We sell home appliances under our own brand, online only. Buyers of small flats ask for a robot that vacuums and wet-mops hard floors, finds its way with a laser scanner (lidar) and charges itself on a dock.

1. It holds at least 300 ml of dust and 180 ml of water. The mopping part comes off for dry cleaning, and a full tank carried on edge must not leak.
2. The fan gives 2,000 Pa. The robot drives at 0.3 m/s.
3. It runs two hours on a charge at normal cleaning power, and recharges within six hours from our stock adapter: 19 V, 0.6 A, barrel plug.
4. It passes under furniture with 100 mm of clearance, and turns on the spot between chair legs 340 mm apart.
5. The robot weighs no more than 2.6 kg empty, so that anyone can carry it.
6. The laser is class 1. Fixed parts hide no more than 30 degrees of its view in all.
7. It crosses door sills 10 mm high.
8. It notices a touch on its front below 5 N and knows left from right. It stops at stairs, and when lifted.
9. The owner empties the dust, changes filter and cloth, and clears hair from the front wheel without tools. Worn sweeping parts may need a screwdriver.
10. It travels by parcel. It must survive a boxed drop of 0.8 m and work out of the box, because a return costs us the margin on several sales.
11. We plan 50,000 a year, priced in the lower middle of the market.
12. The maker is a contract moulder and assembler of small appliances. No mould may need more than three side slides, and assembly is by hand at benches.

The designer's answer:

**What the brief asks of the machine**

Positions are in mm: x rearward from the body's centre, z up from the floor.

- Energy: two hours at an average of 18 W is 36 Wh.
- Drag: I allow 2.5 kg with water, or 24.5 N. The wheel springs press the tyres down with at least 12.9 N, so at most 11.6 N rests on caster, mop roller and cloth. At a friction of 0.5 that drags with 5.8 N, or 0.09 N m at each 62 mm wheel.
- Stairs: the front cliff sensor looks down 34 mm ahead of the caster's contact. Stopping from 0.3 m/s in that distance takes 1.3 m/s², or 3.3 N. Tyres at a friction of 0.6 hold 7.7 N.

**Fitting scanner, bin and battery into 90 mm**

| Choice | Taken | Rejected, and why |
|---|---|---|
| Plan | round, radius 145 | A square nose of this width sweeps a 416 mm circle; the limit is 340 |
| Turret | ahead of the bin, over battery and main board | Over the bin, it cuts the bin's inside height from 44 to about 31 mm, and its volume to about 250 ml |
| Scanner motor | 43 mm to the side, with a belt | On the axis, its can reaches down to z 45; the battery's top is at z 49 |
| Pick-up | fixed mouth 70 x 14, two side brushes, rubber blade | A 40 mm roller brush with its housing doesn't fit between the battery and the bin's sloping face, and it collects hair |
| Wheel drive | spur gears in a swinging arm, motor ahead of the bin | A 31 mm motor in line with each wheel narrows a straight-sided bin to about 95 mm, and it falls below 300 ml |

Air rises from the mouth through a sloping port into the bin, passes a pleated filter, and reaches the blower in the tail. The battery balances the blower from the front.

**Wheels that push down by themselves**

Each arm swings 24 degrees about a 4 mm pin, which lets the wheel drop 21 mm. A spring of 7.7 N pulls 41 mm above the pin; the wheel stands 49 mm behind it. That gives 7.7 x 41 / 49 = 6.4 N at the tyre.

Four stages give 41/15 x 48/14 x 38/12 x 28/14 = 59:1. Acetal and nylon gears alternate, so that no gear runs on its own material. At peak torque the last mesh carries 0.35 N m / 12.3 mm = 28 N. On teeth 4 mm wide of module 0.6, with a form factor of 0.35, that is 34 MPa, which both plastics bear for short stalls.

| Axis | Needs | Has |
|---|---|---|
| Wheel | 0.09 N m, 92 rpm | 2.5 mN m x 59 x 0.66 = 0.10 N m; 5,500 / 59 = 93 rpm, 0.3 m/s |
| Side brush | to move crumbs | 0.03 N m, or 0.4 N at the tips; to be tested |
| Scanner | 5 to 6 turns a second | 1,250 rpm / 3.5 = 5.9 a second |
| Blower | 2,000 Pa | rated 2,000 Pa, bought complete; doubtful, see the check |

**Feeling walls, stairs and hands**

The bumper covers the front half and moves back 4 mm. Two sprung levers return it, and each works its own light switch, so left and right hits differ. Teardrop slots let it sway and yaw, then centre it again. Five cliff sensors look down: one at the nose, one on each flank and two at the tail. The tail needs its own because the robot backs off its dock, even when someone has set it there by hand. At the worst slant, 58 degrees, a wheel's middle reaches the edge 22 mm after a sensor has seen it; with a single sensor in the middle of the tail, only 8 mm would be left. In reverse the robot keeps to 0.15 m/s, and stops in 11 mm at 1 m/s²; the other 11 mm allow for the sensor's delay. A plunger that rides on each arm trips when the wheel has made about four fifths of its drop. A 10 mm sill under the caster extends the wheels only 10 x 134 / 233 = 6 mm, so it doesn't trip them.

**Keeping water in its place**

The tank is a flat tray under the tail, held by two barbed hooks that let go at about 30 N, so it comes off for dry cleaning. A pump doses the cloth, so that a parked robot doesn't keep dripping as it would with a wick. On edge, the 263 mm wide tank puts at most 2.6 kPa on its outlet; the duckbill valve there opens at 4 kPa. Bulkheads on the chassis floor keep spilt water from the blower. Two shafts through the tank let the tail's cliff sensors see the floor. They cost 8 ml, and the cloth has one notch for them and the mop roller.

**Pieces, materials, processes**

At 50,000 a year moulds pay for nearly everything.

| Pieces | Material | Process and what it asks |
|---|---|---|
| Chassis, covers, ducts, lid, panel, gear cases, wheel hubs, scanner housing, tank, dock base | ABS | injection moulded; most walls 1.5 to 2.2 mm, draft mostly 0.6 degrees |
| Upper shell, bumper, retainer | PC-ABS, for knocks | moulded; slides for vents and windows, speaker holes drilled to save one |
| Bin and its lid; sensor windows, dock tower | PC, clear; black but open to infrared | moulded |
| Gears | acetal, PA6 | moulded, pin gates |
| Side brush hubs | PA6 | moulded over their bristles |
| Levers, caster fork, rollers, belt pulley | acetal | moulded; all but the pulley slide dry |
| Tyres, floor blade | TPE | moulded, the tyres over their hubs |
| Nozzles, filler plug | silicone | pressed in moulds |
| Wheel shafts | steel 11SMnPb30 | turned, flats milled |
| Caster stem | steel C10C | cold headed |
| Charging pads; dock contacts | steel DC01; phosphor bronze | stamped, nickel plated; the contacts are drawn as the robot presses them, and their die sets the crests 1.5 mm higher, for about 0.9 N on each pad |
| Springs | spring steel | coiled |
| Seals, cloth | foam, fabric | die cut |
| Boards | FR4 | assembled with their parts |

Bought: motors, blower, pump, class 1 laser module, 6804 bearing, sintered bushes, filter, sensors, and a 14.4 V, 2.55 Ah pack of four 18650 cells.

**Leads, assembly and service**

Power and data cross the scanner's joint by coils and light, so no cable turns. Each wheel's lead has a slack loop at the arm's pivot. All the robot's leads but one end on the main board in plugs that fit only their own kind of socket; the right tail sensor's lead ends at the left tail sensor.

Wheel modules, scanner, bin, tank and dock are built on side benches. Caster, blade, wheel modules and covers enter the chassis from below; springs, drives, ducts, blower, battery and board from above. Then come the bumper, on six screws of its own, and the finished top, held by six more from below. Brushes and tank go on last. With the tank off, the top's six screws open the robot for repair.

The bin lifts out under the lid, the cloth peels off, and the caster roller pulls out with about 10 N. Each side brush has one screw.

**Check against the brief**

The model that follows doesn't have the changes that are called for below; they must be drawn in before it is released for moulds.

| Need | Verdict |
|---|---|
| 300 ml dust | Volume met, about 370 ml ahead of the filter; how much it holds in use is to be tested. Only about 90 ml lies below the dam that protects the inlet flap; more can spill on to the flap, and the dam must rise if that jams it |
| 180 ml water, no leak on edge | Volume met as drawn, about 197 ml; what the sill ramp and the shorter rim leave of it must be worked out again. Sealing to be tested |
| 2,000 Pa, 0.3 m/s | Pressure not shown: the drawn 46 mm impeller at 15,000 rpm gives about 1.2 x 36² = 1,560 Pa before losses, so a faster or larger blower must be chosen. Speed met only at 14.4 V, with under a tenth of torque spare; to keep it as the battery empties takes a stronger, faster motor |
| Two hours | To be tested: at an average of 18 W it runs 36.7 / 18 = 2.04 h, with nothing spare, and wheels and brushes are rated at 9 W of that. Cells of higher capacity would help. At full suction the 25 W blower alone empties the pack in 1.5 h |
| Six hours' charge | To be tested: 37 Wh / (11.4 W x 0.85) = 3.8 h, plus the slow end of the charge |
| 100 mm clearance | Met, 90 mm |
| 340 mm turn | Met: 302 mm about the axle; bristles give way |
| 2.6 kg | Met, 2.3 kg |
| Laser class and view | Class 1 met by the module's rating. Three posts hide about 3 x 6 = 18 degrees from one lens, and shade the other at a different turn. If readings fail there too, 36 degrees are lost and the posts must be thinner; to be tested |
| 10 mm sill | Missed with a square edge: it meets the caster guard, at 8 mm, and the charging pads, at 9, before the roller can climb, and the fitted tank hangs at 3. Sloped sills and grip are to be tested. The nose needs a ramp on each side of its cliff sensor, to lift guard, pads, side brush hubs (at 5 mm) and roller on to the edge, with room for both in the dock's apron; the blade holder, at 8 mm, and the tank need one at their front edges. The 62 mm tyres meet a square edge at 47 degrees and climb it slowly only with a friction of tan 47° = 1.1, against 0.6 on the flat, so the tread needs coarser blocks that hook the edge; whether they bite that well is to be tested |
| Touch below 5 N, left from right | To be tested; I estimate about 3 N at full stroke |
| Stairs, lifting | Front, flanks and tail covered; to be tested. The tail's pair looks down from 18.5 mm, through shafts that the wet cloth may splash; if that blinds it, the cloth's notch must be wider |
| Cleaning without tools | Met: bin, filter, cloth and caster roller come out by hand; brushes need a screwdriver |
| Boxed drop | To be tested, once the packing is designed |
| Price | Not costed; must be before moulds are ordered |
| Three slides, hand assembly | Met; the turret guard uses three |

Weak spots that stay open:

- The turret stands 15 mm above the bumper, so a low shelf can catch it unfelt. Its guard needs a switch, or the controller must stop when the wheels turn but the scanner sees no movement; they slip before they stall.
- The tank reaches 2 mm behind the rear wall and touches first in reverse. Its rim and roller must come in by 2 mm, for about 7 ml of water.
- At full speed the bumper's springs absorb about a tenth of the robot's energy. The scanner must slow it before obstacles; for those below its beam, at z 80, the bumper's stop needs padding.

design.py (build123d, millimetres) builds the pieces and their assembly, and ends with product, the parts list, where each made piece names the folder of its shop programs. Its other words: bodies: what moves as one, the first standing still; joins: how the copies of a body hold; joints: a tree, each at 0 in the pose drawn; stops: copies that meet at the end of a range; couples: gears, screws, belts and cables; followers: pushed along until they touch; rolls: how it runs on the floor; springs: their two ends; cables: drawn only; order: each copy with the way it comes from, and how far; show: about six seconds of the product at work; along: threaded on before the wire is fixed; bends: pressed aside as the other moves; yearly: how many are made in a year; spec: the ratings, loads, sizes and flows of such a product; drives: what moves each axis. Part 1 of 4:

FILE: design.py
"""Robot vacuum and mop with a lidar turret, standing on its charging dock. +x is the robot's rear, -y its left."""

import math

from build123d import *


SIDES = LEFT, RIGHT = -1, 1


def pair(x, y):
    return [(x, side * y) for side in SIDES]


def polar(radius, angle, about=(0, 0)):
    return about[0] + radius * math.cos(math.radians(angle)), about[1] + radius * math.sin(math.radians(angle))


# Mouldings and their screws
WALL, DRAFT, LAND, LEAD_IN, GATE_FLAT, GATE_ROOM = 2.2, 0.6, 2.9, 0.4, 0.2, 0.7
LEAN = math.tan(math.radians(DRAFT))
SHUT_OFF = 3.5  # lean of the faces on which cavity and core shut
COVE, ROOT, SEAT_R = WALL / 2, 0.5, 0.3  # inside radii between walls, at the roots of ribs and posts, and in seats
PILOT, CLEAR, SINK, BOSS = 1.7, 2.6, 4.7, 4.2  # thread-forming screw 2.2: pilot, clearance, counterbore, boss
BIG_PILOT, BIG_CLEAR, BIG_BOSS = 2.3, 3.4, 5.8  # thread-forming screw 2.9

# Body
BODY_R, HEIGHT, RIM_Z, RIM_R = 145, 90, 75, 141
TOP_R, TOP_Z, DECK_Z, DECK_R = 133.5, 74.5, 69, 138.3
UNDER_TOP, TOP_EDGE_Z, UNDER_DECK = TOP_Z - WALL, TOP_Z - WALL - 1, DECK_Z - WALL
BELLY_Z, STEP_X, STEP_Z, CREASE_Z = 10, 39.5, 18.5, 25
FLOOR_Z, SILL_Z = BELLY_Z + WALL, STEP_Z + WALL
NOSE_R, TAIL_R, BELLY_R = 135, 142.5, 133
REAR_WALL_X, SKIRT_R, SKIRT_Z = 6.5, 137.7, 23.4
SHELL_SCREWS, TOWER_Z = pair(-103, 59) + pair(48, 125) + pair(124, 50), 50
VENT_Z, VENT_PITCH, VENT_ROWS, VENT_H = 31, 6.6, 5, 3
VENT_HALF, VENT_OPEN = 69, ((-47, -23.5), (-17.5, 17.5), (23.5, 47))
SPEAKER_ANGLE, SPEAKER_Z, SPEAKER_R, SPEAKER_RING, SPEAKER_HOLE = -56.4, 50, 135.5, 6.4, 2.2

# Top: turret, seam, buttons, hinge
TURRET = TURRET_X, _ = -58.5, 0
TURRET_R, TURRET_HOLE_R, SLOT_Z0, SLOT_Z1, GUARD_Z, GUARD_POST = 32.5, 38.3, 76.6, 83.2, 88.5, 3.3
GUARD_POSTS = (60, 180, 300)
GUARD_SCREWS = [polar(43, angle, TURRET) for angle in (45, 135, 225, 315)]
SEAM = 0.5
BUTTON_X, BUTTON_L, BUTTON_W, BUTTON_Y, BUTTON_TRAVEL = -109.5, 44, 17, 10, 0.3
BUTTON_FLOAT, KEY_LAMP = 0.4, (-1, 4)  # play over a button's flange, and the place of its lamp on the board
KEY_BOARD_Z, KEY_SCREWS = 61.5, pair(BUTTON_X, 21)
PANEL_RIBS_X, CUP_Z = (-74, -122), 64
PANEL_SCREWS = pair(PANEL_RIBS_X[0], 54) + pair(-66, 92) + pair(PANEL_RIBS_X[1], 34)  # one on each side of each hinge, and two at the nose
HINGE_X, HINGE_Y, HINGE_Z, HINGE_W, HINGE_PIN, LID_OPEN = -67, 72, 68, 18, 3.6, 100
MAGNETS, MAGNET_D, MAGNET_T = pair(110, 50), 5, 3  # two pairs hold the lid shut with about 7 N
HINGE_KEY_X, SCOOP_X, SCOOP_R, SCOOP_TILT = -45, 118.5, 70, 7

# Bumper
BUMPER_X, BUMPER_TRAVEL, BUMPER_Z, RETAINER_Z, RETAINER_R = -2, 4, 22.2, 13, 135.5
STRIP_Z, STRIP_H, STRIP_PROUD, STRIP_END_X = 30.5, 9, 1.8, -18.5
WINDOW_D, WINDOW_Z, WINDOW_ANGLES = 14.5, 47, (247, 180)
WINDOW_FLARE, SENSOR_L, SENSOR_W, SENSOR_T, SENSOR_FACE = 25, 8, 6, 3.2, -2
BUMPER_SCREWS = [polar(140.6, 180 + side * angle) for angle in (11.5, 51, 84.5) for side in SIDES]
BUMPER_BOSS_Z = 29.5
TONGUE_X, TONGUE_Y, TONGUE_Z, TONGUE_W, TAB_X = -121, 31, SILL_Z + 0.2, 17, -8
BUMPER_SWAY, SWAY_ANGLE = 2, 60  # how far a hit on the flank moves the bumper sideways, and the slope of the slots that centre it again
LEVER_X, LEVER_Y, LEVER_Z, LEVER_TIP, LEVER_TIP_R, LEVER_EYE_D = -112, 50, 40, 31, 3, 1.3
BUMP_SWITCH_X, BUMP_SWITCH_Y, BUMP_SWITCH_Z, BUMP_PEG_Y, PEG_D = -115.5, 9.5, 44, 6.5, 1.6

# Underside
CLIFFS = [(-129.5, 0, 270), (-30.5, -128.4, -13.5), (-30.5, 128.4, 193.5)]
CLIFF_L, CLIFF_W, CLIFF_SEAT_Z = 26, 7, 16
TAIL_CLIFFS, TAIL_LIFT = pair(120, 33.5), STEP_Z - BELLY_Z  # two more, in the floor over the tank
PAD_X, PAD_Y, PAD_L, PAD_W, PAD_T, PAD_TAB, PLINTH_Z = -103.5, 39.5, 17.5, 16.5, 0.4, 5, 9.4
CASTER = CASTER_X, _ = -101.5, 0
CASTER_WELL_D, CASTER_ROOF_Z, CASTER_SLEEVE_Z, TRAIL, ROLLER_D, ROLLER_W, FORK_ROOF_Z = 43, 36, 45, 6.5, 26, 22, 27.4
BRUSH_X, BRUSH_Y, BRUSH_HUB_D, BRUSH_SEAT_Z = -83, 86, 27, 19
BRUSH_ANGLE, BRUSH_DROOP, BRUSH_ROOT_Z, SLEEVE_R = {LEFT: -85, RIGHT: 95}, 17, 13, 21
BRISTLE_ROOT, BRISTLE_L, BRISTLE_W, BRISTLE_T = 12.5, 64, 4.2, 1.5  # free, the tips would lie 10 under the floor
DISH_R, DISH_FLAT_R, DISH_DEPTH = 36, 24, 2
BRUSH_MOTOR, BRUSH_LUG_R, BRUSH_LUGS, BRUSH_LUG_Z = 17, 19, (90, 270), 23
BRUSH_DRIVE_ANGLE = 73
MOUTH_X0, MOUTH_X1, MOUTH_Y = -30, -16, 35
BLADE_X, BLADE_Y, WING_X, WING_Y, BLADE_T, BLADE_Z = -15.6, 33.5, -34.4, 52.5, 1.2, 0.8
BLADE_FLANGE, BLADE_PEGS, BLADE_PEG_D = 6, [(-11.9, 0), *pair(-11.9, 24), *pair(-22.8, 46)], 2
DUCT_SCREWS, DUCT_SEAT_Z = pair(-12.5, 42.5), 18.5

# Wheel modules: x and z of each axis; w runs outward from the gear case's inner face
AXLE = _, AXLE_Z = 4, 31
WHEEL_D, WHEEL_W, WHEEL_Y, HUB_D, TREAD_BLOCKS = 2 * AXLE_Z, 19, 92.5, 49, 24
PIVOT = PIVOT_X, PIVOT_Z = -45, 20
ARM_DROP, CASE_Y, CASE_W, CASE_FLOOR, CASE_WALL = 24, 102.8, 13, 1.8, 1.6
STAGES = [(0.6, 41, 15, 178), (0.5, 48, 14, 158), (0.5, 38, 12, 226), (0.5, 28, 14, 126)]  # from the axle: module, wheel, pinion, bearing of the next shaft
SHAFTS = [AXLE]
for _module, _wheel, _pinion, _bearing in STAGES:
    SHAFTS.append(polar(_module * (_wheel + _pinion) / 2, _bearing, SHAFTS[-1]))
MOTOR = _, MOTOR_Z = SHAFTS[-1]
SHIFT, BACKLASH, FACE, GEAR_W0, GEAR_W1 = 0.3, 0.1, 4, 3.2, 11.6
CASE_TOP = MOTOR_Z + 14.5
CASE_SCREWS = [(-26, 21.2), (-50.5, 39.5), (9.5, CASE_TOP - 5.5)]
MOTOR_D, MOTOR_L, MOTOR_HOLES, MOTOR_ANGLE = 24.4, 30.8, 17, 70  # 370 size, two M3 holes
MOTOR_SHAFT_D, MOTOR_PRESS, MOTOR_TAB = 2, 0.03, (0.4, 1.8, 3.6)
SHAFT_D, JOURNAL_D, FLATS, SHAFT_W = 6, 4, 4.6, (-15.2, -6.2, 2.2, GEAR_W0, 8.8, 13.2)  # end, hub face, collar, gear seat, journal, end
PIVOT_D, PIVOT_L, PIVOT_Y0, PIVOT_TUBE = 4, 66, 55.2, 12
SPRING_EYE_X, SPRING_EYE_D, SPRING_POST_X, SPRING_Z, SPRING_D, SPRING_WIRE = -45.7, 2.4, 20.2, 61, 6, 0.6
SPRING_X0, SPRING_X1 = SPRING_EYE_X + SPRING_EYE_D / 2, SPRING_POST_X + BOSS / 2  # where its hooks bear
INNER_BUSH, OUTER_BUSH, BUSH_PRESS = (SHAFT_D, 9, 6), (JOURNAL_D, 6, 4), 0.005  # bore, outside and length; pressed by half a percent, which ABS bears for good
SCREW_SEAT = 2  # the wall under a motor screw's head
SPRING_Y = CASE_Y + CASE_W - 1.5
ARM_STOP_X, ARM_STOP_L, ARM_STOP_Z = -25.5, 9, CASE_TOP + 0.6  # the arm's lower stop: a bridge under the spring, which the case's hook meets
WELL_Z, WHEEL_WELL_Z, COVER_SEAT_Z = 54, 63.5, 15
GEAR_WELL, WHEEL_WELL, MOTOR_WELL, WELL_R = (-58, 22, 118.7), (-29, 37, 81.3, 104), (-21.5, 58), 2  # front, rear and outside; front, rear, inside and outside; rear and inside
COVER_SCREWS, COVER_SCREW_Z = [(-60, 70), (-60, 110)], 13.2
DROP_SWITCH_X, DROP_SWITCH_Y, DROP_SWITCH_Z, WHEEL_LEAD = -44, 108.6, 62, (-50.5, 63)
LEAD_SLOT = 11, 6.5  # the wheel lead's plug, a JST GH of six ways, passes through it
DROP_REACH, DROP_COLLAR, DROP_STROKE, DROP_RESERVE = 9, 3.4, 2.7, 0.5

# Lidar
LIDAR_Z, LIDAR_WALL, LIDAR_OFFSET, LIDAR_BEARING_Z, BELT_Z, BELT_CORD, HEAD_ANGLE = 57.5, 1.5, 43, 59.5, 64.5, 1.5, -55
ROTOR_R, PULLEY_R, HEAD_Z, HEAD_POST_Z, OPTICS_Z, BEAM_Z = 26.5, 7, 86.2, 82.8, 73, 80
LIDAR_LUGS = [polar(37.5, -35), polar(37.5, 215), (-24, 36), (24, 36)]
LIDAR_SCREWS = [(TURRET_X + x, y) for x, y in LIDAR_LUGS]
HEAD_POSTS, OPTICS_SCREWS, LENSES = [polar(21, angle) for angle in (0, 105, 255)], pair(9, 15), ((10.5, 6), (-8.5, 9))
LIDAR_MOTOR_HOLES, LIDAR_TEETH, LINK_PEGS, PULLEY_FLOOR = [(-8, LIDAR_OFFSET), (8, LIDAR_OFFSET)], 15, [(-7.4, 0), (7.4, 0)], 1

# Air path
BIN_X0, BIN_X1, BIN_Y, BIN_Z0, BIN_Z1, BIN_WALL, BIN_R, BIN_SLOPE = -16.8, 65, 76.3, 22.8, 68, 2, 3, 30.2  # the sloping face lies on x + z = BIN_SLOPE
BIN_LATCH_X, BIN_CATCH_Z, BIN_GATE_X, BIN_PLAY = (BIN_X0 + BIN_X1) / 2, 60, 32, 0.15
LATCH_W, LATCH_END_Z, FINGER_W, FINGER_DEPTH = 19, 54, 22, 6
FLAP_L, FLAP_W, FLAP_T, FLAP_PIN, FLAP_OPEN, FLAP_X, DAM_X = 21, 68, 1.5, 2.8, 60, -13, 12
FLAP_Z = BIN_SLOPE + (BIN_WALL + FLAP_T) * math.sqrt(2) - FLAP_X
FLAP_SCREWS, FLAP_SCREW_Z = pair(FLAP_X + FLAP_PIN / 2 + BOSS / 2 + 0.2, FLAP_W / 2 + BOSS / 2 + 0.5), FLAP_Z + FLAP_PIN / 2 + 0.2
GASKET_T, GASKET_GAP, RIM_SEAL_T, BIN_LID_Z = 3, 2.1, 2, BIN_Z1 + 1.35  # the foam is squeezed by about a third
PORT_X0, PORT_X1, PORT_Y = -12, -2, 32
RAMP_TOE_X = PORT_X0 + 1.7  # far enough back for the mould's halves to shut on a lean
PORT_SLOPE = BIN_SLOPE - GASKET_GAP * math.sqrt(2)
FILTER_L, FILTER_H, FILTER_T, FILTER_Z, OUTLET_L, OUTLET_H, OUTLET_Z = 106, 40, 8, 46.5, 96, 26, 46
FAN = FAN_X, _ = 106, 0
FAN_R, FAN_Z, FAN_H, FAN_LUG_Z, FAN_DUCT_Z, FAN_OUTLET_X, FAN_OUTLET_Y = 29, 32, 26, 38, 29.9, 22, 19.5
FAN_LUGS = [polar(34, angle) for angle in (110, 250, 330)]
FAN_SCREWS = [(FAN_X + x, y) for x, y in FAN_LUGS]
FAN_DUCT_SCREWS, FAN_DUCT_LUG_Z = pair(81, 46), 26.5

TANK_X0, TANK_R, TANK_Y, TANK_Z0, TANK_Z1, TANK_WALL = 40.5, 147, 131.5, 3, 15.4, 2
TANK_TOP_Z = TANK_Z1 + TANK_WALL
MOP_ROLLER_X, MOP_ROLLER_D, MOP_ROLLER_W = 138, 10, 5
TANK_HOOKS, HOOK_Z, FILLER, BREATHER = pair(80, 88), 32, (108, -62), (100, 0)
SUCTION, DRIPS, PUMP, PUMP_LUG, PUMP_LUG_Z = (88, 104), pair(92, 66), (51, 100), 14.5, 26.5
PUMP_PORTS, PUMP_PORT_Z = (6, 0, -6), SILL_Z + 26  # inlet and two outlets
TANK_PORT, NOZZLE_Z, BARB_L, BARB_COLLAR = 4, SILL_Z + 2, 5.5, 1.2
VALVE_Z, VALVE_FLANGE = TANK_Z0 + TANK_WALL + 0.8, (6, 1)
CLOTH_R, CLOTH_X, CLOTH_Y, CLOTH_T, HEM_W, TAPE_Z = 147.5, -6, 124.5, 2.8, 4, 2  # the tapes press the pile on to the floor

# Battery and boards
BATTERY_X, BATTERY_Y, BATTERY_Z, BATTERY_L, BATTERY_W = -56.5, -9, FLOOR_Z - 0.5, 70, 37.5  # four 18650 cells, two by two, in their sleeve
BATTERY_PAD, BATTERY_PLAY = (18, 60, 2), 0.8  # the bay takes a pack of 37 to 38
BATTERY_ROOF = BATTERY_Z + BATTERY_W + 1.3
STRAP_SCREWS, STRAP_Z = [(BATTERY_X, BATTERY_Y + side * 41.5) for side in SIDES], 36
BOARD_Z, BOARD_T, BOARD_SCREWS = 52.3, 1.6, pair(-85, 38) + pair(-29, 46)
BOARD_OUTLINE = [(-122, -36), (-112, -52), (-24, -52), (-24, 52), (-44, 52), (-44, 28.5, 3), (-73, 28.5, 3), (-73, 52), (-112, 52), (-122, 36)]
KEY_BOARD, ENCODER_D, ENCODER_T, ENCODER_GAP, TERMINAL_R, TERMINAL_HOLE, ENCODER_LEAD_R = (20, 52), 24, 1, 1, 9.3, 2, 8.3
PLUG_ROW, EDGE_PLUG_X, KEY_SOCKET_X = 47.5, -118.7, KEY_BOARD[0] / 2 - 3.3
SOCKETS = {  # on the main board: x, y and angle; the battery's and those at the nose are entered from the edge
    "battery": (-65, -46, 0), "lidar": (-51, -PLUG_ROW, 0), "buttons": (-96, 31, 90), "tail cliffs": (-97, -38, 0),
    "left wheel": (-38.5, -45, 90), "left brush": (-79, -PLUG_ROW, 0), "left cliff": (-88, -PLUG_ROW, 0), "wall": (-97.5, -PLUG_ROW, 0), "speaker": (-106.5, -PLUG_ROW, 0),
    "right wheel": (-38.5, 45, 270), "right brush": (-79, PLUG_ROW, 180), "right cliff": (-88, PLUG_ROW, 180), "pump": (-96.5, PLUG_ROW, 180), "fan": (-107.1, PLUG_ROW, 180),
    **{name: (EDGE_PLUG_X, y, 270) for name, y in (("pads", -22.5), ("left bumper", -13.5), ("front cliff", -4.5), ("dock receiver", 4.5), ("right bumper", 13.5))},
}

# Dock
DOCK_X, DOCK_L, DOCK_W, DOCK_Z, DOCK_SEAM_Z = -184, 128, 39, 72, 12.5
DOCK_LAMP, PIPE_HEAD = (DOCK_X - 2, 17), (3.3, 0.6)
PIPE_D, PIPE_L = 2.8, 50.8
APRON_X, APRON_Z, APRON_NOTCH, APRON_MOUTH, SOLE_Z, SOLE_T = -92, 4.6, 23, 29, 0.8, 1.2
DOCK_SCREWS, DOCK_TOWER_Z, DOCK_FEET = pair(DOCK_X, 48), 56, pair(DOCK_X - 8, 32) + pair(-104, 54)
BEACON_BOARD, BEACON_Z, BEACON_SCREWS, DOCK_LEADS = (28, 70), 17, pair(DOCK_X - 4, 30), pair(DOCK_X + 9.5, 24)
JACK_Y, BEAM_X, BEAM_PITCH, BEAM_SPLAY = -17.5, -8.7, 6, 15  # on the beacon board: the jack, and the legs of the three infrared lamps
DIVIDER_X0, DIVIDER_X1, DIVIDER_Z, DIVIDER_T, DIVIDER_SLIT, DIVIDER_WING = -0.5, 15.9, 44, 1.2, 2.2, 7.5
CONTACT_X0, CONTACT_KNEE_X, CONTACT_W, CONTACT_T, CONTACT_RISE, CONTACT_PEGS, CONTACT_PEG_HOLE = -172, -123, 8, 0.3, 20, (-139, -130), 2.5


# ---------------------------------------------------------------- sketches and features

CUT, KEEP, FOOT, TOP = Mode.SUBTRACT, Mode.INTERSECT, 0, -1


def rect(x0, x1, y0, y1, radius=0):
    return poly([(x0, y0, radius), (x1, y0, radius), (x1, y1, radius), (x0, y1, radius)])


def plate(length, width, radius=0, at=(0, 0), angle=0):
    return Pos(*at) * Rot(0, 0, angle) * rect(-length / 2, length / 2, -width / 2, width / 2, radius)


def disc(diameter, at=(0, 0)):
    with BuildSketch() as sketch, Locations(at):
        Circle(diameter / 2)
    return sketch.sketch


def poly(corners):
    """A polygon; a third number rounds that corner."""
    points = [c[:2] for c in corners]
    area = sum(a[0] * b[1] - b[0] * a[1] for a, b in zip(points, points[1:] + points[:1]))
    with BuildSketch() as sketch:
        Polygon(*(points if area > 0 else points[::-1]), align=None)
        for x, y, *radius in corners:
            if radius and radius[0]:
                fillet(sketch.vertices().sort_by_distance((x, y, 0))[0], radius[0])
    return sketch.sketch


def mirrored(half):
    """The corners of an outline that is symmetric about y = 0, from those of one half."""
    return half + [(x, -y, *radius) for x, y, *radius in half[::-1] if y]


def hull(circles):
    """The taut outline round circles (x, y, radius) that are listed anticlockwise."""
    count, normals = len(circles), []
    for (x0, y0, r0), (x1, y1, r1) in zip(circles, circles[1:] + circles[:1]):
        normals.append(math.degrees(math.atan2(y1 - y0, x1 - x0) - math.acos((r0 - r1) / math.hypot(x1 - x0, y1 - y0))))
    with BuildSketch() as sketch:
        with BuildLine():
            for k, (x, y, r) in enumerate(circles):
                start, sweep, (nx, ny, nr) = normals[k - 1], (normals[k] - normals[k - 1]) % 360, circles[(k + 1) % count]
                ThreePointArc(*(polar(r, start + sweep * part, (x, y)) for part in (0, 0.5, 1)))
                Line(polar(r, normals[k], (x, y)), polar(nr, normals[k], (nx, ny)))
        make_face()
    return sketch.sketch


def slot(a, b, width):
    return hull([(*a, width / 2), (*b, width / 2)])


def sided(side, sketch):
    """A sketch drawn for the right side, on the given side."""
    return sketch if side == RIGHT else sketch.mirror(Plane.XZ)


def both_sides(solid):
    """A solid drawn for the right side, and its mirror image."""
    return [solid, solid.mirror(Plane.XZ)]


def prism(sketches, z0, z1, taper=DRAFT):
    """Sketches extruded from z0, where they are true, to z1; they narrow on the way by the taper."""
    solids, way = [], Vector(0, 0, math.copysign(1, z1 - z0))
    for sketch in sketches if isinstance(sketches, list) else [sketches]:
        for face in sketch.faces():
            solid = Solid.extrude(Pos(0, 0, z0) * face, way * abs(z1 - z0))
            flanks = [f for f in solid.faces() if abs(f.normal_at().Z) < 0.5]
            solids.append(solid.draft(flanks, Plane((0, 0, z0), z_dir=way), taper) if taper else solid)
    return solids[0] if len(solids) == 1 else Compound(solids)


def pad(sketches, z0, z1, taper=DRAFT, mode=Mode.ADD):
    add(prism(sketches, z0, z1, taper).solids(), mode=mode)


def pocket(sketches, z0, z1, taper=DRAFT):
    pad(sketches, z0, z1, taper, CUT)


def boss(places, diameter, root, tip, taper=DRAFT):
    """Round posts that have the diameter at their tip."""
    pad([disc(diameter, at) for at in places], tip, root, -taper)


def hole(places, diameter, mouth, floor, taper=0):
    pocket([disc(diameter, at) for at in places], mouth, floor, taper)


def lead_in(places, diameter, mouth, floor, size=LEAD_IN):
    """The chamfer at the mouth of a bore."""
    hole(places, diameter + 2 * size, mouth, mouth + math.copysign(size + 0.1, floor - mouth), 45)


def seat(places, diameter, mouth, floor, taper=DRAFT):
    """A bore that seats a bush, pin or bearing: a straight land at its floor, draft from there to the mouth, and a lead-in."""
    land = floor + math.copysign(LAND, mouth - floor)
    hole(places, diameter, land, floor)
    hole(places, diameter, land, mouth, -taper)
    lead_in(places, diameter, mouth, floor)


def screw_boss(places, root, tip, depth=6.5):
    boss(places, BOSS, root, tip)
    hole(places, PILOT + 0.05, tip, tip - math.copysign(depth, tip - root), DRAFT)


def spun(profile, at=(0, 0)):
    """A profile of (radius, z) corners, revolved about an upright axis."""
    return Pos(*at) * Solid.revolve((Plane.XZ * poly(profile)).face(), 360, Axis.Z)


def across(sketch, y0, y1):
    """A sketch in x and z, extruded along y."""
    return Solid.extrude(Pos(0, y0, 0) * (Plane.XZ * sketch).face(), (0, y1 - y0, 0))


def along(sketch, x0, x1, taper=0):
    """A sketch in y and z, extruded along x."""
    return Plane.YZ * prism(sketch, x0, x1, taper)


def box(x0, x1, y0, y1, z0, z1):
    return prism(rect(x0, x1, y0, y1), z0, z1, 0)


def rounded(solid, radius, end):
    """A prism with the edges at its FOOT or TOP rounded."""
    return solid.fillet(radius, solid.edges().group_by(Axis.Z)[end])


def flared(solid, root, radius=COVE, way=1):
    """What stands of a solid on a floor at the root's height, with a radius between the two."""
    low, high = solid.bounding_box().min, solid.bounding_box().max
    root -= way * radius / 50  # the radius runs out just inside the floor
    floor = box(low.X - 3, high.X + 3, low.Y - 3, high.Y + 3, root, root - way * HEIGHT)
    both = solid + floor
    return both.fillet(radius, [edge for edge in inside_corners(both) if abs(edge.center().Z - root) < 0.01]) - floor


def rooted(sketch, root, tip, radius=COVE, taper=DRAFT):
    """A post or rib that is true at its tip, and flares into the floor at its root."""
    way = math.copysign(1, tip - root)
    return flared(prism(sketch, tip, root - way, -taper), root, radius, way)


def post(places, diameter, root, tip, radius=ROOT):
    """Bosses with a radius at their root."""
    one = rooted(disc(diameter), root, tip, radius)
    add([Pos(*at) * one for at in places])


def screw_post(places, root, tip, depth=6.5):
    post(places, BOSS, root, tip)
    hole(places, PILOT + 0.05, tip, tip - math.copysign(depth, tip - root), DRAFT)


def webbed(sketches, radius):
    """Ribs that cross, as one outline with its inside corners rounded."""
    plan = (Sketch() + list(sketches)).face()
    corners = [v for v in plan.vertices() if sum(plan.is_inside((*polar(0.2, a, (v.X, v.Y)), 0)) for a in range(10, 360, 30)) > 7]
    return plan.fillet_2d(radius, corners)


def inside_corners(part):
    """The edges at which two faces meet in a notch."""
    normals, found = {}, ShapeList()
    for face in part.faces():
        for edge in face.edges():
            normal = face.normal_at(edge @ 0.5)
            if edge in normals and normals[edge].cross(normal).dot(edge % 0.5) > 0.5:
                found.append(edge)
            normals[edge] = normal
    return found


def blend(builder, radius, *levels):
    """Rounds the inside corners that lie at the given heights, or else all that the last feature has made."""
    last = set(builder.edges(Select.LAST))
    level = lambda edge: any(all(abs((edge @ t).Z - z) < 0.01 for t in (0, 0.5, 1)) for z in levels)
    fillet([edge for edge in inside_corners(builder.part) if (level(edge) if levels else edge in last)], radius)


# ---------------------------------------------------------------- chassis

def belly(inset=0):
    """The solid that the underside bounds: flat, sloping up at the flanks, and stepped up over the tank.
    The nose lies back by the bumper's travel; the tail fills the rear wall."""
    low = BELLY_Z + inset
    nose = prism(disc(2 * (NOSE_R - inset), (BUMPER_TRAVEL, 0)), SILL_Z, low, 1)
    tail = prism(disc(2 * (TAIL_R - inset)) & poly(mirrored([(1.4 * inset - 5, 130), (15 + 1.4 * inset, 150), (TAIL_R - GATE_ROOM - inset, 150)])), SILL_Z, low, 1)
    flanks = spun([(0, low), (BELLY_R - inset * 0.4, low), (TAIL_R + 1.1 - inset * 0.4, STEP_Z + 1 + inset), (150, 30), (0, 30)])
    top, foot = (STEP_X - inset, STEP_Z + inset), (STEP_X - inset - 0.15, low)
    riser = [top, (*foot, COVE), (foot[0] - 2 * COVE, low), (foot[0] - 2 * COVE, 0)] if inset else [(*top, COVE), foot, (foot[0], 0)]
    return (((rounded(nose, COVE, FOOT) if inset else nose) + tail) & flanks) - across(poly([*riser, (160, 0), (160, top[1])]), -160, 160)


def dish(side, lift=0):
    """The shallow cone that a side brush turns in."""
    return spun([(0, 0), (DISH_R + 6, 0), (DISH_R + 6, BELLY_Z - 1 + lift), (DISH_FLAT_R, BELLY_Z + DISH_DEPTH + lift), (0, BELLY_Z + DISH_DEPTH + lift)], (BRUSH_X, side * BRUSH_Y))


def cover_outline(grow=0):
    """The right wheel cover, before the wheel's opening is taken out."""
    return poly([(-64 - grow, 55.5 - grow, 9 + grow), (-20 + grow, 55.5 - grow, 9 + grow), (-20 + grow, 83), (-30, 83), (-30, 118.3 + grow), (-55, 118.3 + grow, 6), (-64 - grow, 114 + grow, 2 + grow)])


def well_plans(grow=0):
    """The right well's outlines: over motor and gear case, and over the wheel."""
    (front, rear, outside), (motor_x, motor_y), (x0, x1, y0, y1), radius = GEAR_WELL, MOTOR_WELL, WHEEL_WELL, WELL_R + grow
    corners = [(front - grow, motor_y - grow), (motor_x + grow, motor_y - grow), (motor_x + grow, WHEEL_Y), (rear + grow, WHEEL_Y), (rear + grow, outside + grow), (front - grow, outside + grow)]
    return poly([(*corner, radius) for corner in corners]), rect(x0 - grow, x1 + grow, y0 - grow, y1 + grow, radius)


def wheel_well(foot, grow=0):
    low, high = (rounded(prism(plan, foot, top + grow), COVE + grow, TOP) for plan, top in zip(well_plans(grow), (WELL_Z, WHEEL_WELL_Z)))
    return low + high


def spring_slot():
    """In the right well's roof, for the eye of the gear case."""
    return rect(PIVOT_X - 8, 1, SPRING_Y - 3.5, SPRING_Y + 3.4, 1)


def brush_lugs(side):
    return [polar(BRUSH_LUG_R, -side * BRUSH_DRIVE_ANGLE + angle, (BRUSH_X, side * BRUSH_Y)) for angle in BRUSH_LUGS]


def cliff_notches():
    """The rim gives way to each cliff sensor."""
    return [prism(Pos(x, y) * Rot(0, 0, angle) * rect(-CLIFF_L / 2 - 0.6, CLIFF_L / 2 + 0.6, -6, 3.3), SILL_Z + 1, CLIFF_SEAT_Z, 3) for x, y, angle in CLIFFS]


def pump_lugs():
    return [(PUMP[0], PUMP[1] + side * PUMP_LUG) for side in SIDES]


def make_chassis():
    tub, mid_wall = belly(), prism(disc(2 * NOSE_R - WALL, (BUMPER_TRAVEL, 0)) & rect(-150, STEP_X - WALL / 2, -150, 150), FLOOR_Z - 1, SILL_Z - 1, 0)
    brushes, pads = pair(BRUSH_X, BRUSH_Y), pair(PAD_X, PAD_Y)
    front_towers, rear_towers = SHELL_SCREWS[:2], SHELL_SCREWS[2:]
    cover_screws = [at for screw in COVER_SCREWS for at in pair(*screw)]
    roof_z, well_top, cover_top, dish_top = CASTER_ROOF_Z + WALL, WELL_Z + WALL, COVER_SEAT_Z + WALL, FLOOR_Z + DISH_DEPTH
    with BuildPart() as chassis:
        add(tub)
        add(belly(WALL), mode=CUT)

        with BuildPart():  # what rises from the floor, solid at first
            housing, footing = wheel_well(BELLY_Z + 1, WALL), prism(webbed(well_plans(WALL), COVE), BELLY_Z - 1, SILL_Z + WALL)
            over_cover = rounded(rooted(cover_outline(WALL + 0.3), FLOOR_Z, cover_top, ROOT), COVE, TOP)
            floors = (FLOOR_Z, mid_wall), (cover_top, prism(cover_outline(COVE), FLOOR_Z, SILL_Z, 0)), (SILL_Z, box(STEP_X - WALL / 2, TAIL_R, 0, TAIL_R, STEP_Z, CREASE_Z))
            add([cove for level, floor in floors for cove in both_sides(flared(footing, level) & floor)])
            add(both_sides(housing.fillet(COVE + ROOT, inside_corners(housing))) + both_sides(over_cover & mid_wall) + both_sides(dish(RIGHT, WALL) & tub))
            pad([sided(side, rect(PIVOT_X - 3.6, PIVOT_X + 3.6, y0, y1, 0.5)) for side in SIDES for y0, y1 in ((PIVOT_Y0 - 2, 58), (119.5, PIVOT_Y0 + PIVOT_L + 1.6))], FLOOR_Z - 0.5, PIVOT_Z + 4)  # pivot pin seats
            pad([plate(CLIFF_L + 2.6, CLIFF_W + 2.6, 2, (x, y), angle) for x, y, angle in CLIFFS], BELLY_Z, CLIFF_SEAT_Z)
            pad([plate(CLIFF_L + 2.6, CLIFF_W + 2.6, 2, at) for at in TAIL_CLIFFS], SILL_Z - 1, CLIFF_SEAT_Z + TAIL_LIFT)
            pad([disc(BRUSH_HUB_D + 5.2, at) for at in brushes], BELLY_Z + DISH_DEPTH, BRUSH_SEAT_Z)
            add([rooted(disc(BRUSH_HUB_D + 5, at), dish_top, BRUSH_SEAT_Z - 1, COVE) & mid_wall for at in brushes])
            boss(cover_screws, BOSS, COVER_SEAT_Z + 1, COVER_SEAT_Z + 8)
            screw_boss([at for side in SIDES for at in brush_lugs(side)], FLOOR_Z + 1, BRUSH_LUG_Z)
        with BuildPart():
            add(flared(rounded(prism(disc(CASTER_WELL_D + 2 * WALL, CASTER), FLOOR_Z - 0.5, roof_z), COVE, TOP), FLOOR_Z))
            post([CASTER], 7.6, roof_z, CASTER_SLEEVE_Z, COVE)
            post(front_towers, 10.2, FLOOR_Z, TOWER_Z, COVE)
            post(rear_towers, 10.2, SILL_Z, TOWER_Z, COVE)
            post(DUCT_SCREWS, 8, FLOOR_Z, DUCT_SEAT_Z)
            add([rooted(plate(12, 8.2, 1.5, at), SILL_Z, HOOK_Z, ROOT) for at in TANK_HOOKS])
            pad([plate(24, 23.5, 4, at) for at in pads], BELLY_Z, PLINTH_Z, 10)

        with BuildPart(mode=CUT):  # brush dishes and wheel wells
            add(both_sides(dish(RIGHT)) + both_sides(rounded(prism(cover_outline(0.3), BELLY_Z - 1, COVER_SEAT_Z), 0.7, TOP)) + both_sides(wheel_well(BELLY_Z - 1)))
            add(both_sides(across(slot(PIVOT, (PIVOT_X, 0), PIVOT_D + 0.1), PIVOT_Y0 - 0.2, PIVOT_Y0 + PIVOT_L + 0.2)))
            add([rounded(prism(disc(BRUSH_HUB_D + 2.4, at), BELLY_Z, BRUSH_SEAT_Z - WALL, 1), 0.7, TOP) for at in brushes])
        with BuildPart(mode=CUT):  # the other wells, counterbores and sensor sockets
            add(rounded(prism(disc(CASTER_WELL_D, CASTER), BELLY_Z, CASTER_ROOF_Z), COVE, TOP))
            add([rounded(prism(disc(7.6, at), BELLY_Z, TOWER_Z - WALL), ROOT, TOP) for at in SHELL_SCREWS])
            pad([disc(4.9, at) for at in DUCT_SCREWS], BELLY_Z, DUCT_SEAT_Z - 1.5)
            pad([disc(PILOT, at) for at in cover_screws], COVER_SEAT_Z, COVER_SEAT_Z + 6.5, 0)
            pad([plate(CLIFF_L + 0.2, CLIFF_W + 0.2, 1.1, (x, y), angle) for x, y, angle in CLIFFS], BELLY_Z, BELLY_Z + 1.5, 0)
            pad([plate(CLIFF_L + 0.2, CLIFF_W + 0.2, 1.1, at) for at in TAIL_CLIFFS], STEP_Z, STEP_Z + 1.5, 0)
            pad([plate(8.8, 5, 0.4, at) for at in TANK_HOOKS], HOOK_Z, STEP_Z, -DRAFT)
            pad([disc(BLADE_PEG_D + 0.2, at) for at in BLADE_PEGS], BELLY_Z, BELLY_Z + 1.2, 3)
            pad(plate(BATTERY_W - 8, BATTERY_L + BATTERY_PLAY, 1, (BATTERY_X, BATTERY_Y)), FLOOR_Z, BATTERY_Z, 20)
            add(cliff_notches())
        with BuildPart(mode=CUT):  # what goes right through
            pad([plate(CLIFF_L - 1.6, CLIFF_W - 1, 0.6, (x, y), angle) for x, y, angle in CLIFFS], CLIFF_SEAT_Z, BELLY_Z + 1.5, -DRAFT)
            pad([plate(CLIFF_L - 1.6, CLIFF_W - 1, 0.6, at) for at in TAIL_CLIFFS], CLIFF_SEAT_Z + TAIL_LIFT, STEP_Z + 1.5, -DRAFT)
            pad([sided(side, spring_slot()) for side in SIDES], well_top, WELL_Z - COVE, 0)
            pad([slot((x, y), (x + LEAD_SLOT[0] - LEAD_SLOT[1], y), LEAD_SLOT[1]) for x, y in pair(*WHEEL_LEAD)], well_top, WELL_Z, 0)
            pad([disc(DROP_COLLAR + 0.15, at) for at in pair(DROP_SWITCH_X + DROP_REACH, DROP_SWITCH_Y)], well_top, WELL_Z, 0)
            pad([disc(12.2, at) for at in brushes], BRUSH_SEAT_Z - WALL, BRUSH_SEAT_Z, 0)
            pad(disc(4.2, CASTER), CASTER_ROOF_Z, CASTER_SLEEVE_Z, 0)
            pad([disc(BIG_CLEAR, at) for at in SHELL_SCREWS], TOWER_Z - WALL, TOWER_Z, 0)
            pad([disc(CLEAR, at) for at in DUCT_SCREWS], DUCT_SEAT_Z - 1.5, DUCT_SEAT_Z, 0)
            pad(rect(MOUTH_X0, MOUTH_X1, -MOUTH_Y, MOUTH_Y, 2), BELLY_Z, FLOOR_Z, 0)
            pad([plate(1, PAD_TAB + 0.6, 0, (x + end * (PAD_L / 2 + 0.9), y)) for x, y in pads for end in (-1, 1)], PLINTH_Z, FLOOR_Z, 0)
            pad([disc(6, at) for at in (SUCTION, *DRIPS)], STEP_Z, SILL_Z, 0)

        with BuildPart():  # posts in the front half
            pad([plate(9, 1.2, 0, at, angle) for at in BOARD_SCREWS for angle in (0, 90)], LEVER_Z - 4, FLOOR_Z, -DRAFT)
            screw_post(BOARD_SCREWS, FLOOR_Z, BOARD_Z, 9)
            pad([plate(TONGUE_W, 1.2, 0, at, 90) for at in pair(TONGUE_X, TONGUE_Y)], SILL_Z, FLOOR_Z, -DRAFT)
            screw_boss(pair(TONGUE_X, TONGUE_Y), FLOOR_Z, TONGUE_Z + WALL + 0.2, 9)
            pad([plate(7.6, 1.2, 0, at, angle) for at in pair(LEVER_X, LEVER_Y) for angle in (45, 135)], LEVER_Z - 0.1, FLOOR_Z, -DRAFT)
            screw_post(pair(LEVER_X, LEVER_Y), FLOOR_Z, LEVER_Z + 5.2, 9)
        with BuildPart():  # seats for battery, switches, springs and the arms' stops
            post([(BUMP_SWITCH_X, 0)], 3.4, roof_z, BOARD_Z)
            screw_post(STRAP_SCREWS, FLOOR_Z, STRAP_Z, 9)
            screw_post(pair(BUMP_SWITCH_X, BUMP_SWITCH_Y), roof_z, BUMP_SWITCH_Z, 6)
            boss(pair(BUMP_SWITCH_X, BUMP_SWITCH_Y + BUMP_PEG_Y), PEG_D - 0.1, roof_z, roof_z + 2.5, 1)
            screw_post(pair(DROP_SWITCH_X, DROP_SWITCH_Y), well_top, DROP_SWITCH_Z, 6)
            boss(pair(SPRING_POST_X, SPRING_Y), BOSS - 0.1, WELL_Z + 0.1, SPRING_Z + 4.5)
            pad([sided(side, rect(-49, 14, SPRING_Y + 4.1, SPRING_Y + 5.4)) for side in SIDES], UNDER_DECK - 0.8, WELL_Z, -DRAFT)  # fences keep the leads off the springs
            pad([sided(side, rect(3, 9, SPRING_Y + 0.5, 119)) for side in SIDES], WELL_Z, CASE_TOP, 2)
            pad([sided(side, rect(ARM_STOP_X, ARM_STOP_X + ARM_STOP_L, CASE_Y + 2, 119)) for side in SIDES], WELL_Z, ARM_STOP_Z, 0)
            bay = [plate(BATTERY_W + room, BATTERY_L + room, room / 2, (BATTERY_X, BATTERY_Y)) for room in (BATTERY_PLAY + 3, BATTERY_PLAY)]
            pad(bay[0] - bay[1] - disc(CASTER_WELL_D + 16, CASTER), FLOOR_Z, FLOOR_Z + 14)
        with BuildPart():  # seats for fan, pump and speaker, and floor ribs
            screw_post(FAN_SCREWS, SILL_Z, FAN_LUG_Z, 9)
            screw_post(FAN_DUCT_SCREWS, SILL_Z, FAN_DUCT_LUG_Z, 6)
            screw_post(pump_lugs(), SILL_Z, PUMP_LUG_Z, 6)
            cradle = poly(mirrored([(SPEAKER_R - 1.6, 15.8), (SPEAKER_R + 3.5, 15.8), (SPEAKER_R + 3.5, 14.3), (SPEAKER_R, 14.3)]))
            add(Rot(0, 0, SPEAKER_ANGLE) * rooted(cradle, SILL_Z, SPEAKER_Z + 4, ROOT))
            pad(Rot(0, 0, SPEAKER_ANGLE) * rect(SPEAKER_R, SPEAKER_R + 4, -0.6, 0.6), SPEAKER_Z - 14.05, SILL_Z, -DRAFT)
            ribs = [rect(4, STEP_X - 1, y - 0.65, y + 0.65) for y in range(-60, 61, 30)] + [rect(18, 19.3, -80, 80)]
            add(rooted(webbed(ribs, 1.2), FLOOR_Z, SILL_Z - 0.7, ROOT))
            bulkheads = [rect(100, 101.5, 38, 94), rect(112, 113.5, 38, 78), rect(BIN_X1 + 6, 113, 75, 76.5), rect(100.5, 113, 55, 56.5)]  # they keep the water from the fan
            add(both_sides(rooted(webbed(bulkheads, 1.2), SILL_Z, TOWER_Z + 4, ROOT)))
    return chassis.part


def make_wheel_cover(side=RIGHT):
    stop_x = PIVOT_X + 8.7
    opening = poly([(-10, 81.5), (-28, 81.5), (-28, 100), (stop_x, 100), (stop_x, 130), (-10, 130)])
    outline = (cover_outline() + rect(-35, -25, 80, 102)) - opening
    arm_down = Pos(PIVOT_X, 0, PIVOT_Z) * Rot(0, ARM_DROP, 0) * box(0, 30, CASE_Y - 1, 125, -4.9, 10)
    with BuildPart() as cover:
        pad(outline, BELLY_Z, FLOOR_Z, 0)
        add(dish(RIGHT, WALL) & prism(outline, FLOOR_Z - 0.5, COVER_SEAT_Z, 0))
        boss(COVER_SCREWS, 7, FLOOR_Z, COVER_SEAT_Z, 1)
        add(dish(RIGHT), mode=CUT)
        hole(COVER_SCREWS, SINK, BELLY_Z, COVER_SCREW_Z, 1)
        hole(COVER_SCREWS, CLEAR, COVER_SCREW_Z, COVER_SEAT_Z)
        saddle_y = CASE_Y - PIVOT_TUBE - 0.3  # carries the pivot pin
        pad(rect(PIVOT_X - 5, PIVOT_X + 5, saddle_y - 1.8, saddle_y), PIVOT_Z, FLOOR_Z, -DRAFT)
        add(across(disc(PIVOT_D + 0.1, PIVOT), saddle_y - 3, saddle_y + 1), mode=CUT)
        pad(rect(PIVOT_X - 2.5, PIVOT_X + 2.5, 59, 60.6), PIVOT_Z - PIVOT_D / 2, FLOOR_Z, -DRAFT)
        add(arm_down, mode=CUT)  # it clears the hanging arm
        if side == LEFT:
            mirror(about=Plane.XZ, mode=Mode.REPLACE)
    return cover.part


def make_left_wheel_cover():
    return make_wheel_cover(LEFT)


def make_right_wheel_cover():
    return make_wheel_cover(RIGHT)


# ---------------------------------------------------------------- upper shell and top

def bin_block(grow, top):
    """The bin's outside grown by so much: a drafted box with its lower front edge sloped."""
    floor, slope = max(BIN_Z0 - (grow if grow < 0 else max(grow - 0.6, 0)), SILL_Z), BIN_SLOPE - grow * math.sqrt(2)
    side_view = poly([(-70, slope + 70), (slope - floor, floor, BIN_R + 2 + grow), (90, floor), (90, slope + 70)])
    return prism(rect(BIN_X0 - grow, BIN_X1 + grow, -BIN_Y - grow, BIN_Y + grow, BIN_R + 2 + grow), top, 0) & across(side_view, -90, 90)


def bin_body(grow, top):
    """That block, rounded all about its floor."""
    block = bin_block(grow, top)
    floor = Shell(block.faces().filter_by(lambda face: face.normal_at().Z < -0.5))
    return block.fillet(BIN_R + grow, [edge for edge in floor.edges() if sum(edge in face.edges() for face in floor.faces()) == 1])


def well_windows():
    """Openings of the bin well, for the inlet duct, the fan duct and the bin lid's latches."""
    latches = [prism(plate(LATCH_W + 4, 9, 1.5, at), DECK_Z, LATCH_END_Z - 1, SHUT_OFF) for at in pair(BIN_LATCH_X, BIN_Y + 1)]
    outlet = prism(rect(BIN_X1 - 2.6, BIN_X1 + 9, -59, 59), 18, 65, SHUT_OFF)
    return [prism(rect(-22, 4.5, -MOUTH_Y - 4.5, MOUTH_Y + 4.5), 18, 46.5), outlet, *latches]


def vent_rows():
    return [VENT_Z + row * VENT_PITCH for row in range(VENT_ROWS)]


def speaker_holes():
    return [(0, SPEAKER_Z)] + [polar(SPEAKER_RING, angle, (0, SPEAKER_Z)) for angle in range(0, 360, 45)]


def skirt_windows():
    """Notches in the front skirt, for the bumper levers, the leads of the bumper's sensors, and its end bosses as it sways."""
    levers = [prism(Rot(0, 0, 180 + side * (LEVER_TIP - 2)) * rect(128, 137.5, -11, 11), 20, LEVER_Z + 6) for side in SIDES]
    ends = [prism(plate(12, 12, 0, (x + BUMPER_TRAVEL / 2, y * 0.97)), 20, BUMPER_BOSS_Z + 1) for x, y in BUMPER_SCREWS[-2:]]
    return levers + ends + [prism(Rot(0, 0, angle) * rect(129, 138, -6, 6), 20, 62) for angle in WINDOW_ANGLES]

def upper_shell_moulding():
    rear = box(REAR_WALL_X, 150, -150, 150, 0, 80)
    rim = [(BODY_R - 2.2, STEP_Z), (BODY_R - 0.6, STEP_Z), (BODY_R, CREASE_Z), (BODY_R - 0.5, RIM_Z, 0.9), (RIM_R, RIM_Z, 0.6), (RIM_R - 3.5, DECK_Z, COVE),
           (RIM_R - 5, DECK_Z), (RIM_R - 5, UNDER_DECK), (RIM_R - 2.2, UNDER_DECK), (BODY_R - 4.2, UNDER_DECK + 4, 0.85), (BODY_R - 2.72, UNDER_DECK + 4, 0.85)]
    in_deck = UNDER_DECK + COVE / 50
    inner = [(SKIRT_R - 4, in_deck + 1), (SKIRT_R - 4, in_deck), (SKIRT_R - 2.3, in_deck, COVE), (SKIRT_R - 1.85, SKIRT_Z)]
    skirt = spun([(SKIRT_R, UNDER_DECK), (SKIRT_R - 1, UNDER_DECK), *inner, (SKIRT_R - 0.45, SKIRT_Z)], (BUMPER_TRAVEL, 0))
    eaves = spun([(SKIRT_R + 2, in_deck + 1), (SKIRT_R + 2, in_deck), (SKIRT_R - 0.04, in_deck, COVE), (SKIRT_R - 0.1, in_deck - 2), (SKIRT_R - 1, in_deck - 2), (SKIRT_R - 1, in_deck + 1)], (BUMPER_TRAVEL, 0))
    end_wall = poly([(REAR_WALL_X, SKIRT_R - 2.4), (REAR_WALL_X + 2.1, SKIRT_R - 2.4), (REAR_WALL_X + 2.1, BODY_R - 2.9, COVE), (REAR_WALL_X + 4.5, BODY_R - 2.9), (REAR_WALL_X + 4.5, BODY_R - 1.4), (REAR_WALL_X, BODY_R - 1.4)])
    skin = spun([(BODY_R - 1.15, CREASE_Z), (BODY_R - 1.6, 70), (150, 70), (150, CREASE_Z)])
    hinges = pair(HINGE_X, HINGE_Y)
    with BuildPart() as shell:
        pad(disc(2 * DECK_R) & rect(GATE_FLAT - DECK_R, REAR_WALL_X + 1, -150, 150), UNDER_DECK, DECK_Z, 0)
        pad(disc(2 * (RIM_R - 4)), UNDER_DECK, DECK_Z, 0)
        add(spun(rim) & rear)
        add(skirt & prism(rect(-150, REAR_WALL_X + 1.5, -150, 150), DECK_Z, SKIRT_Z))
        add(eaves & prism(disc(2 * DECK_R - 0.1) & rect(-150, -40, -150, 150), DECK_Z, CUP_Z))
        pad([sided(side, end_wall) for side in SIDES], DECK_Z - 1, SKIRT_Z)
        pad([sided(side, rect(REAR_WALL_X, REAR_WALL_X + 2.1, RIM_R - 2, BODY_R - 1.4)) for side in SIDES], DECK_Z - 1, UNDER_DECK + 4.2, 0)

        # Vents: five grooves, of which the upper four are open in the middle
        for row, z in enumerate(vent_rows()):
            add(along(plate(2 * VENT_HALF, VENT_H, 0.7, (0, z)), 150, 120, DRAFT) & skin, mode=CUT)
            if row:
                add(along([rect(y0, y1, z - VENT_H / 2 + 0.3, z + VENT_H / 2 - 0.3) for y0, y1 in VENT_OPEN], 146, 131, DRAFT).solids(), mode=CUT)
        add(skirt_windows(), mode=CUT)

        # Bin well
        add(bin_body(0.6 + WALL, DECK_Z))
        blend(shell, COVE)
        add([bin_body(0.6, DECK_Z), *well_windows()], mode=CUT)
        lining = bin_body(1, DECK_Z) - bin_body(BIN_PLAY, DECK_Z)
        ramp = poly([(-30, 0), (BIN_X0 + 1, 0), (BIN_X0 + 1, OUTLET_Z), (BIN_X0 - 1, OUTLET_Z + 10), (-30, OUTLET_Z + 10)])
        add([lining & across(ramp, y - 1, y + 1) for y in (-55, 55)])  # only in its last 6 mm do these ramps push the bin on to the outlet's gasket
        hole([(BIN_GATE_X, 0)], 8, BIN_Z0, BIN_Z0 - GATE_ROOM)

        # Seats and bosses under the deck
        hole([TURRET], 60, DECK_Z, UNDER_DECK)
        hole(pair(BUTTON_X, BUTTON_Y) + pair(BUTTON_X + KEY_LAMP[0], KEY_LAMP[1]), 3.5, DECK_Z, UNDER_DECK)
        post(MAGNETS, MAGNET_D + 2.8, UNDER_DECK, DECK_Z - MAGNET_T - 1.6)
        hole(MAGNETS, MAGNET_D + 0.15, DECK_Z - MAGNET_T - 0.1, DECK_Z, -DRAFT)
        add([rooted(plate(HINGE_PIN + 4, HINGE_W + 10, 1, at), UNDER_DECK, HINGE_Z - HINGE_PIN, ROOT) for at in hinges])
        pocket([plate(20, HINGE_W + 0.5, 0, (x + 5.5, y)) for x, y in hinges], HINGE_Z - 4, DECK_Z, -DRAFT)
        add([across(slot((HINGE_X, HINGE_Z), (HINGE_X, 80), HINGE_PIN + 0.2), y - HINGE_W / 2 - 3.3, y + HINGE_W / 2 + 3.3) for _, y in hinges], mode=CUT)
        post(PANEL_SCREWS, 8, UNDER_DECK, CUP_Z)
        hole(PANEL_SCREWS, 4.9, DECK_Z, CUP_Z + 1.5, DRAFT)
        hole(PANEL_SCREWS, CLEAR, CUP_Z, CUP_Z + 1.5)
        post(SHELL_SCREWS, BIG_BOSS, UNDER_DECK, TOWER_Z, COVE)
        hole(SHELL_SCREWS, BIG_PILOT + 0.1, TOWER_Z, UNDER_DECK - 2, DRAFT)
        screw_post(LIDAR_SCREWS, UNDER_DECK, LIDAR_Z + 3)
        screw_post(KEY_SCREWS, UNDER_DECK, KEY_BOARD_Z, 6.2)
        post(GUARD_SCREWS, BOSS, UNDER_DECK, DECK_Z - 6)
        hole(GUARD_SCREWS, PILOT, DECK_Z, DECK_Z - 6)
    return shell.part


def make_upper_shell():
    with BuildPart() as shell:
        add(upper_shell_moulding())
        add((Rot(0, 0, SPEAKER_ANGLE) * along([disc(SPEAKER_HOLE, at) for at in speaker_holes()], 150, 141)).solids(), mode=CUT)
    return shell.part


def top_disc():
    """The disc that the front panel and the lid share, with its turned-down edge."""
    edge = [(0, TOP_Z), (TOP_R - 0.1, TOP_Z, 0.5), (TOP_R, TOP_EDGE_Z), (TOP_R - 1.5, TOP_EDGE_Z), (TOP_R - 1.6, UNDER_TOP), (0, UNDER_TOP)]
    return spun(edge) - prism(disc(2 * TURRET_HOLE_R, TURRET), 70, 80, 0)


def make_front_panel():
    with BuildPart() as panel:
        add(top_disc() & box(-150, TURRET_X - SEAM / 2, -150, 150, 60, 80))
        pocket(slot(*pair(BUTTON_X, (BUTTON_L - BUTTON_W) / 2), BUTTON_W + 0.5), TOP_Z, UNDER_TOP, 0)
        screw_boss(PANEL_SCREWS, UNDER_TOP, CUP_Z + 1.5)
        pad([plate(3, 1.4, 0, at) for side in SIDES for at in pair(HINGE_X, HINGE_Y + side * (HINGE_W / 2 + 1.9))], UNDER_TOP, HINGE_Z + HINGE_PIN / 2 + 0.2, 1)  # keep the hinge pins down
        ribs = [plate(1.3, 64, 0, (PANEL_RIBS_X[1], 0)), plate(1.3, 56, 0, (PANEL_RIBS_X[1] - 4.5, 0)), *(plate(1.3, 44, 0, at) for at in pair(PANEL_RIBS_X[0], HINGE_Y + 5.5))]
        pad(ribs, UNDER_TOP, DECK_Z + 0.2)  # they carry the open lid's stop to the screws
    return panel.part


def make_lid():
    seam_x = TURRET_X + SEAM / 2
    outline = prism(disc(2 * TOP_R - 0.4), TOP_Z - 1, 80, DRAFT)

    def scoop(z):
        return Pos(SCOOP_X, 0, z) * Rot(0, -SCOOP_TILT, 0) * along(disc(2 * SCOOP_R, (0, -SCOOP_R)), -12, 20)

    with BuildPart() as lid:
        add(top_disc() & across(poly([(seam_x, 80), (seam_x, TOP_Z - 0.5), (seam_x + 2.6, TOP_Z - 3.5), (150, TOP_Z - 3.5), (150, 80)]), -150, 150))
        add(scoop(TOP_Z) & outline)
        add(scoop(UNDER_TOP), mode=CUT)
        pad([plate(2, HINGE_W, 0, at) for at in pair(HINGE_KEY_X, HINGE_Y)], UNDER_TOP, UNDER_TOP - 1, 0)  # keys for the arms
        boss(MAGNETS, MAGNET_D + 2.4, UNDER_TOP, DECK_Z)  # feet that take the magnets
        hole(MAGNETS, MAGNET_D + 0.15, UNDER_TOP, DECK_Z, -DRAFT)
        pad([plate(20, 1.4, 0, at) for at in pair(BIN_LATCH_X, 60)], UNDER_TOP, BIN_LID_Z + BIN_WALL + 0.3, 0)  # keep the bin down
        pad([rect(-30, 72, y - 0.7, y + 0.7) for y in (-104, -88, 88, 104)] + [rect(x, x + 1.4, -y, y) for x, y in ((78, 100), (94, 84))], UNDER_TOP, DECK_Z + 1, 1)  # ribs
    return lid.part


def make_hinge_arm():
    """A goose neck about the hinge's axis."""
    inner, outer, foot, reach = 11.2, 14.6, UNDER_TOP - HINGE_Z, TURRET_X - SEAM / 2 - HINGE_X
    spoke = math.degrees(math.atan2(foot, reach) - math.asin((outer - inner) / 2 / math.hypot(foot, reach))) - LID_OPEN
    neck = (disc(2 * outer) - disc(2 * inner)) & poly([(0, 0), polar(20, spoke), (20, -20), (20, foot - 0.5), (0, foot - 0.5)])
    outlines = [neck, slot((0, 0), polar(outer - 1.9, spoke), outer - inner), disc(HINGE_PIN + 1.2), rect(11.6, 31, foot - 3, foot)]
    with BuildPart() as arm:
        for way in (-1, 1):
            pad(outlines, 0, way * HINGE_W / 2)
            pocket(plate(2.1, 2.2, 0, (HINGE_KEY_X - HINGE_X, foot)), 0, way * HINGE_W / 2, -DRAFT)
            pad(disc(HINGE_PIN), way * HINGE_W / 2, way * (HINGE_W / 2 + 3))
    return arm.part


def make_button():
    """Half of the oval, about its stem."""
    def half(grow):
        return slot((0, -20), (0, (BUTTON_L - BUTTON_W) / 2 - BUTTON_Y), BUTTON_W + 2 * grow) & rect(-20, 20, 0.25 - BUTTON_Y - min(grow, 0), 30)

    flange = UNDER_TOP - BUTTON_FLOAT
    with BuildPart() as button:
        pad(half(0), flange, TOP_Z, 1)
        pad(half(1.3), flange - 1.2, flange, 0)
        pocket(half(-1.4), flange - 1.2, TOP_Z - 1.5, 1)
        boss([(0, 0)], 3, TOP_Z - 1.5, KEY_BOARD_Z + 5)
    return button.part


def make_turret_guard():
    bore = TURRET_R - 1.9
    profile = [(bore - 0.25, GUARD_Z), (TURRET_R - 0.6, GUARD_Z), (TURRET_R - 0.22, GUARD_Z - 1), (TURRET_R, TOP_Z + 1.2), (TURRET_R + 1.3, TOP_Z + 0.8), (TURRET_R + 1.7, TOP_Z - 0.5),
               (TURRET_HOLE_R - 0.7, TOP_Z - 0.8), (TURRET_HOLE_R - 0.6, DECK_Z), (TURRET_HOLE_R - 2.2, DECK_Z), (TURRET_HOLE_R - 2.3, TOP_Z - 2.4), (bore + 1.2, TOP_Z - 2.2), (bore, TOP_Z - 0.8)]
    ring, middle, high = spun(profile), (SLOT_Z0 + SLOT_Z1) / 2, SLOT_Z1 - SLOT_Z0
    waist = plate(10, high + 1, 0, (0, middle)) - [plate(10, high, 1.5, (side * (5 + GUARD_POST / 2), middle)) for side in SIDES]
    lugs = [(x - TURRET_X, y) for x, y in GUARD_SCREWS]
    with BuildPart() as guard:
        add(ring)
        hole([(0, 0)], 80, SLOT_Z0, SLOT_Z1)
        add([ring & (Rot(0, 0, angle) * along(waist, 25, 35)) for angle in GUARD_POSTS])
        pad([slot((x * 0.9, y * 0.9), (x, y), 6.5) - disc(2 * TURRET_HOLE_R - 3) for x, y in lugs], DECK_Z, DECK_Z + 1.2, 0)
        hole(lugs, CLEAR, DECK_Z, DECK_Z + 1.2)
    return guard.part


def make_turret_cap():
    spigot = TURRET_R - 2.25
    with BuildPart() as cap:
        add(spun([(0, HEIGHT), (TURRET_R - 1.2, HEIGHT, 0.5), (TURRET_R - 0.7, GUARD_Z), (spigot, GUARD_Z), (spigot - 0.1, GUARD_Z - 1.5), (spigot - 1.1, GUARD_Z - 1.5), (spigot - 1.2, GUARD_Z - 0.2), (0, GUARD_Z - 0.2)]))
    return cap.part


# ---------------------------------------------------------------- bumper

def bumper_bore(z):
    """Radius of the bumper's inner face."""
    return BODY_R - WALL - (z - BUMPER_Z) * 0.01


def on_bumper(angle):
    """z points out of a window."""
    return Rot(0, 0, angle) * Pos(BODY_R, 0, WINDOW_Z) * Rot(0, 90, 0) * Rot(0, 0, 90)


def window_cone(z0, z1, play=0):
    low, high = (WINDOW_D / 2 - play + (z + 0.25) * math.tan(math.radians(WINDOW_FLARE)) for z in (z0, z1))
    return spun([(0, z0), (low, z0), (high, z1), (0, z1)])
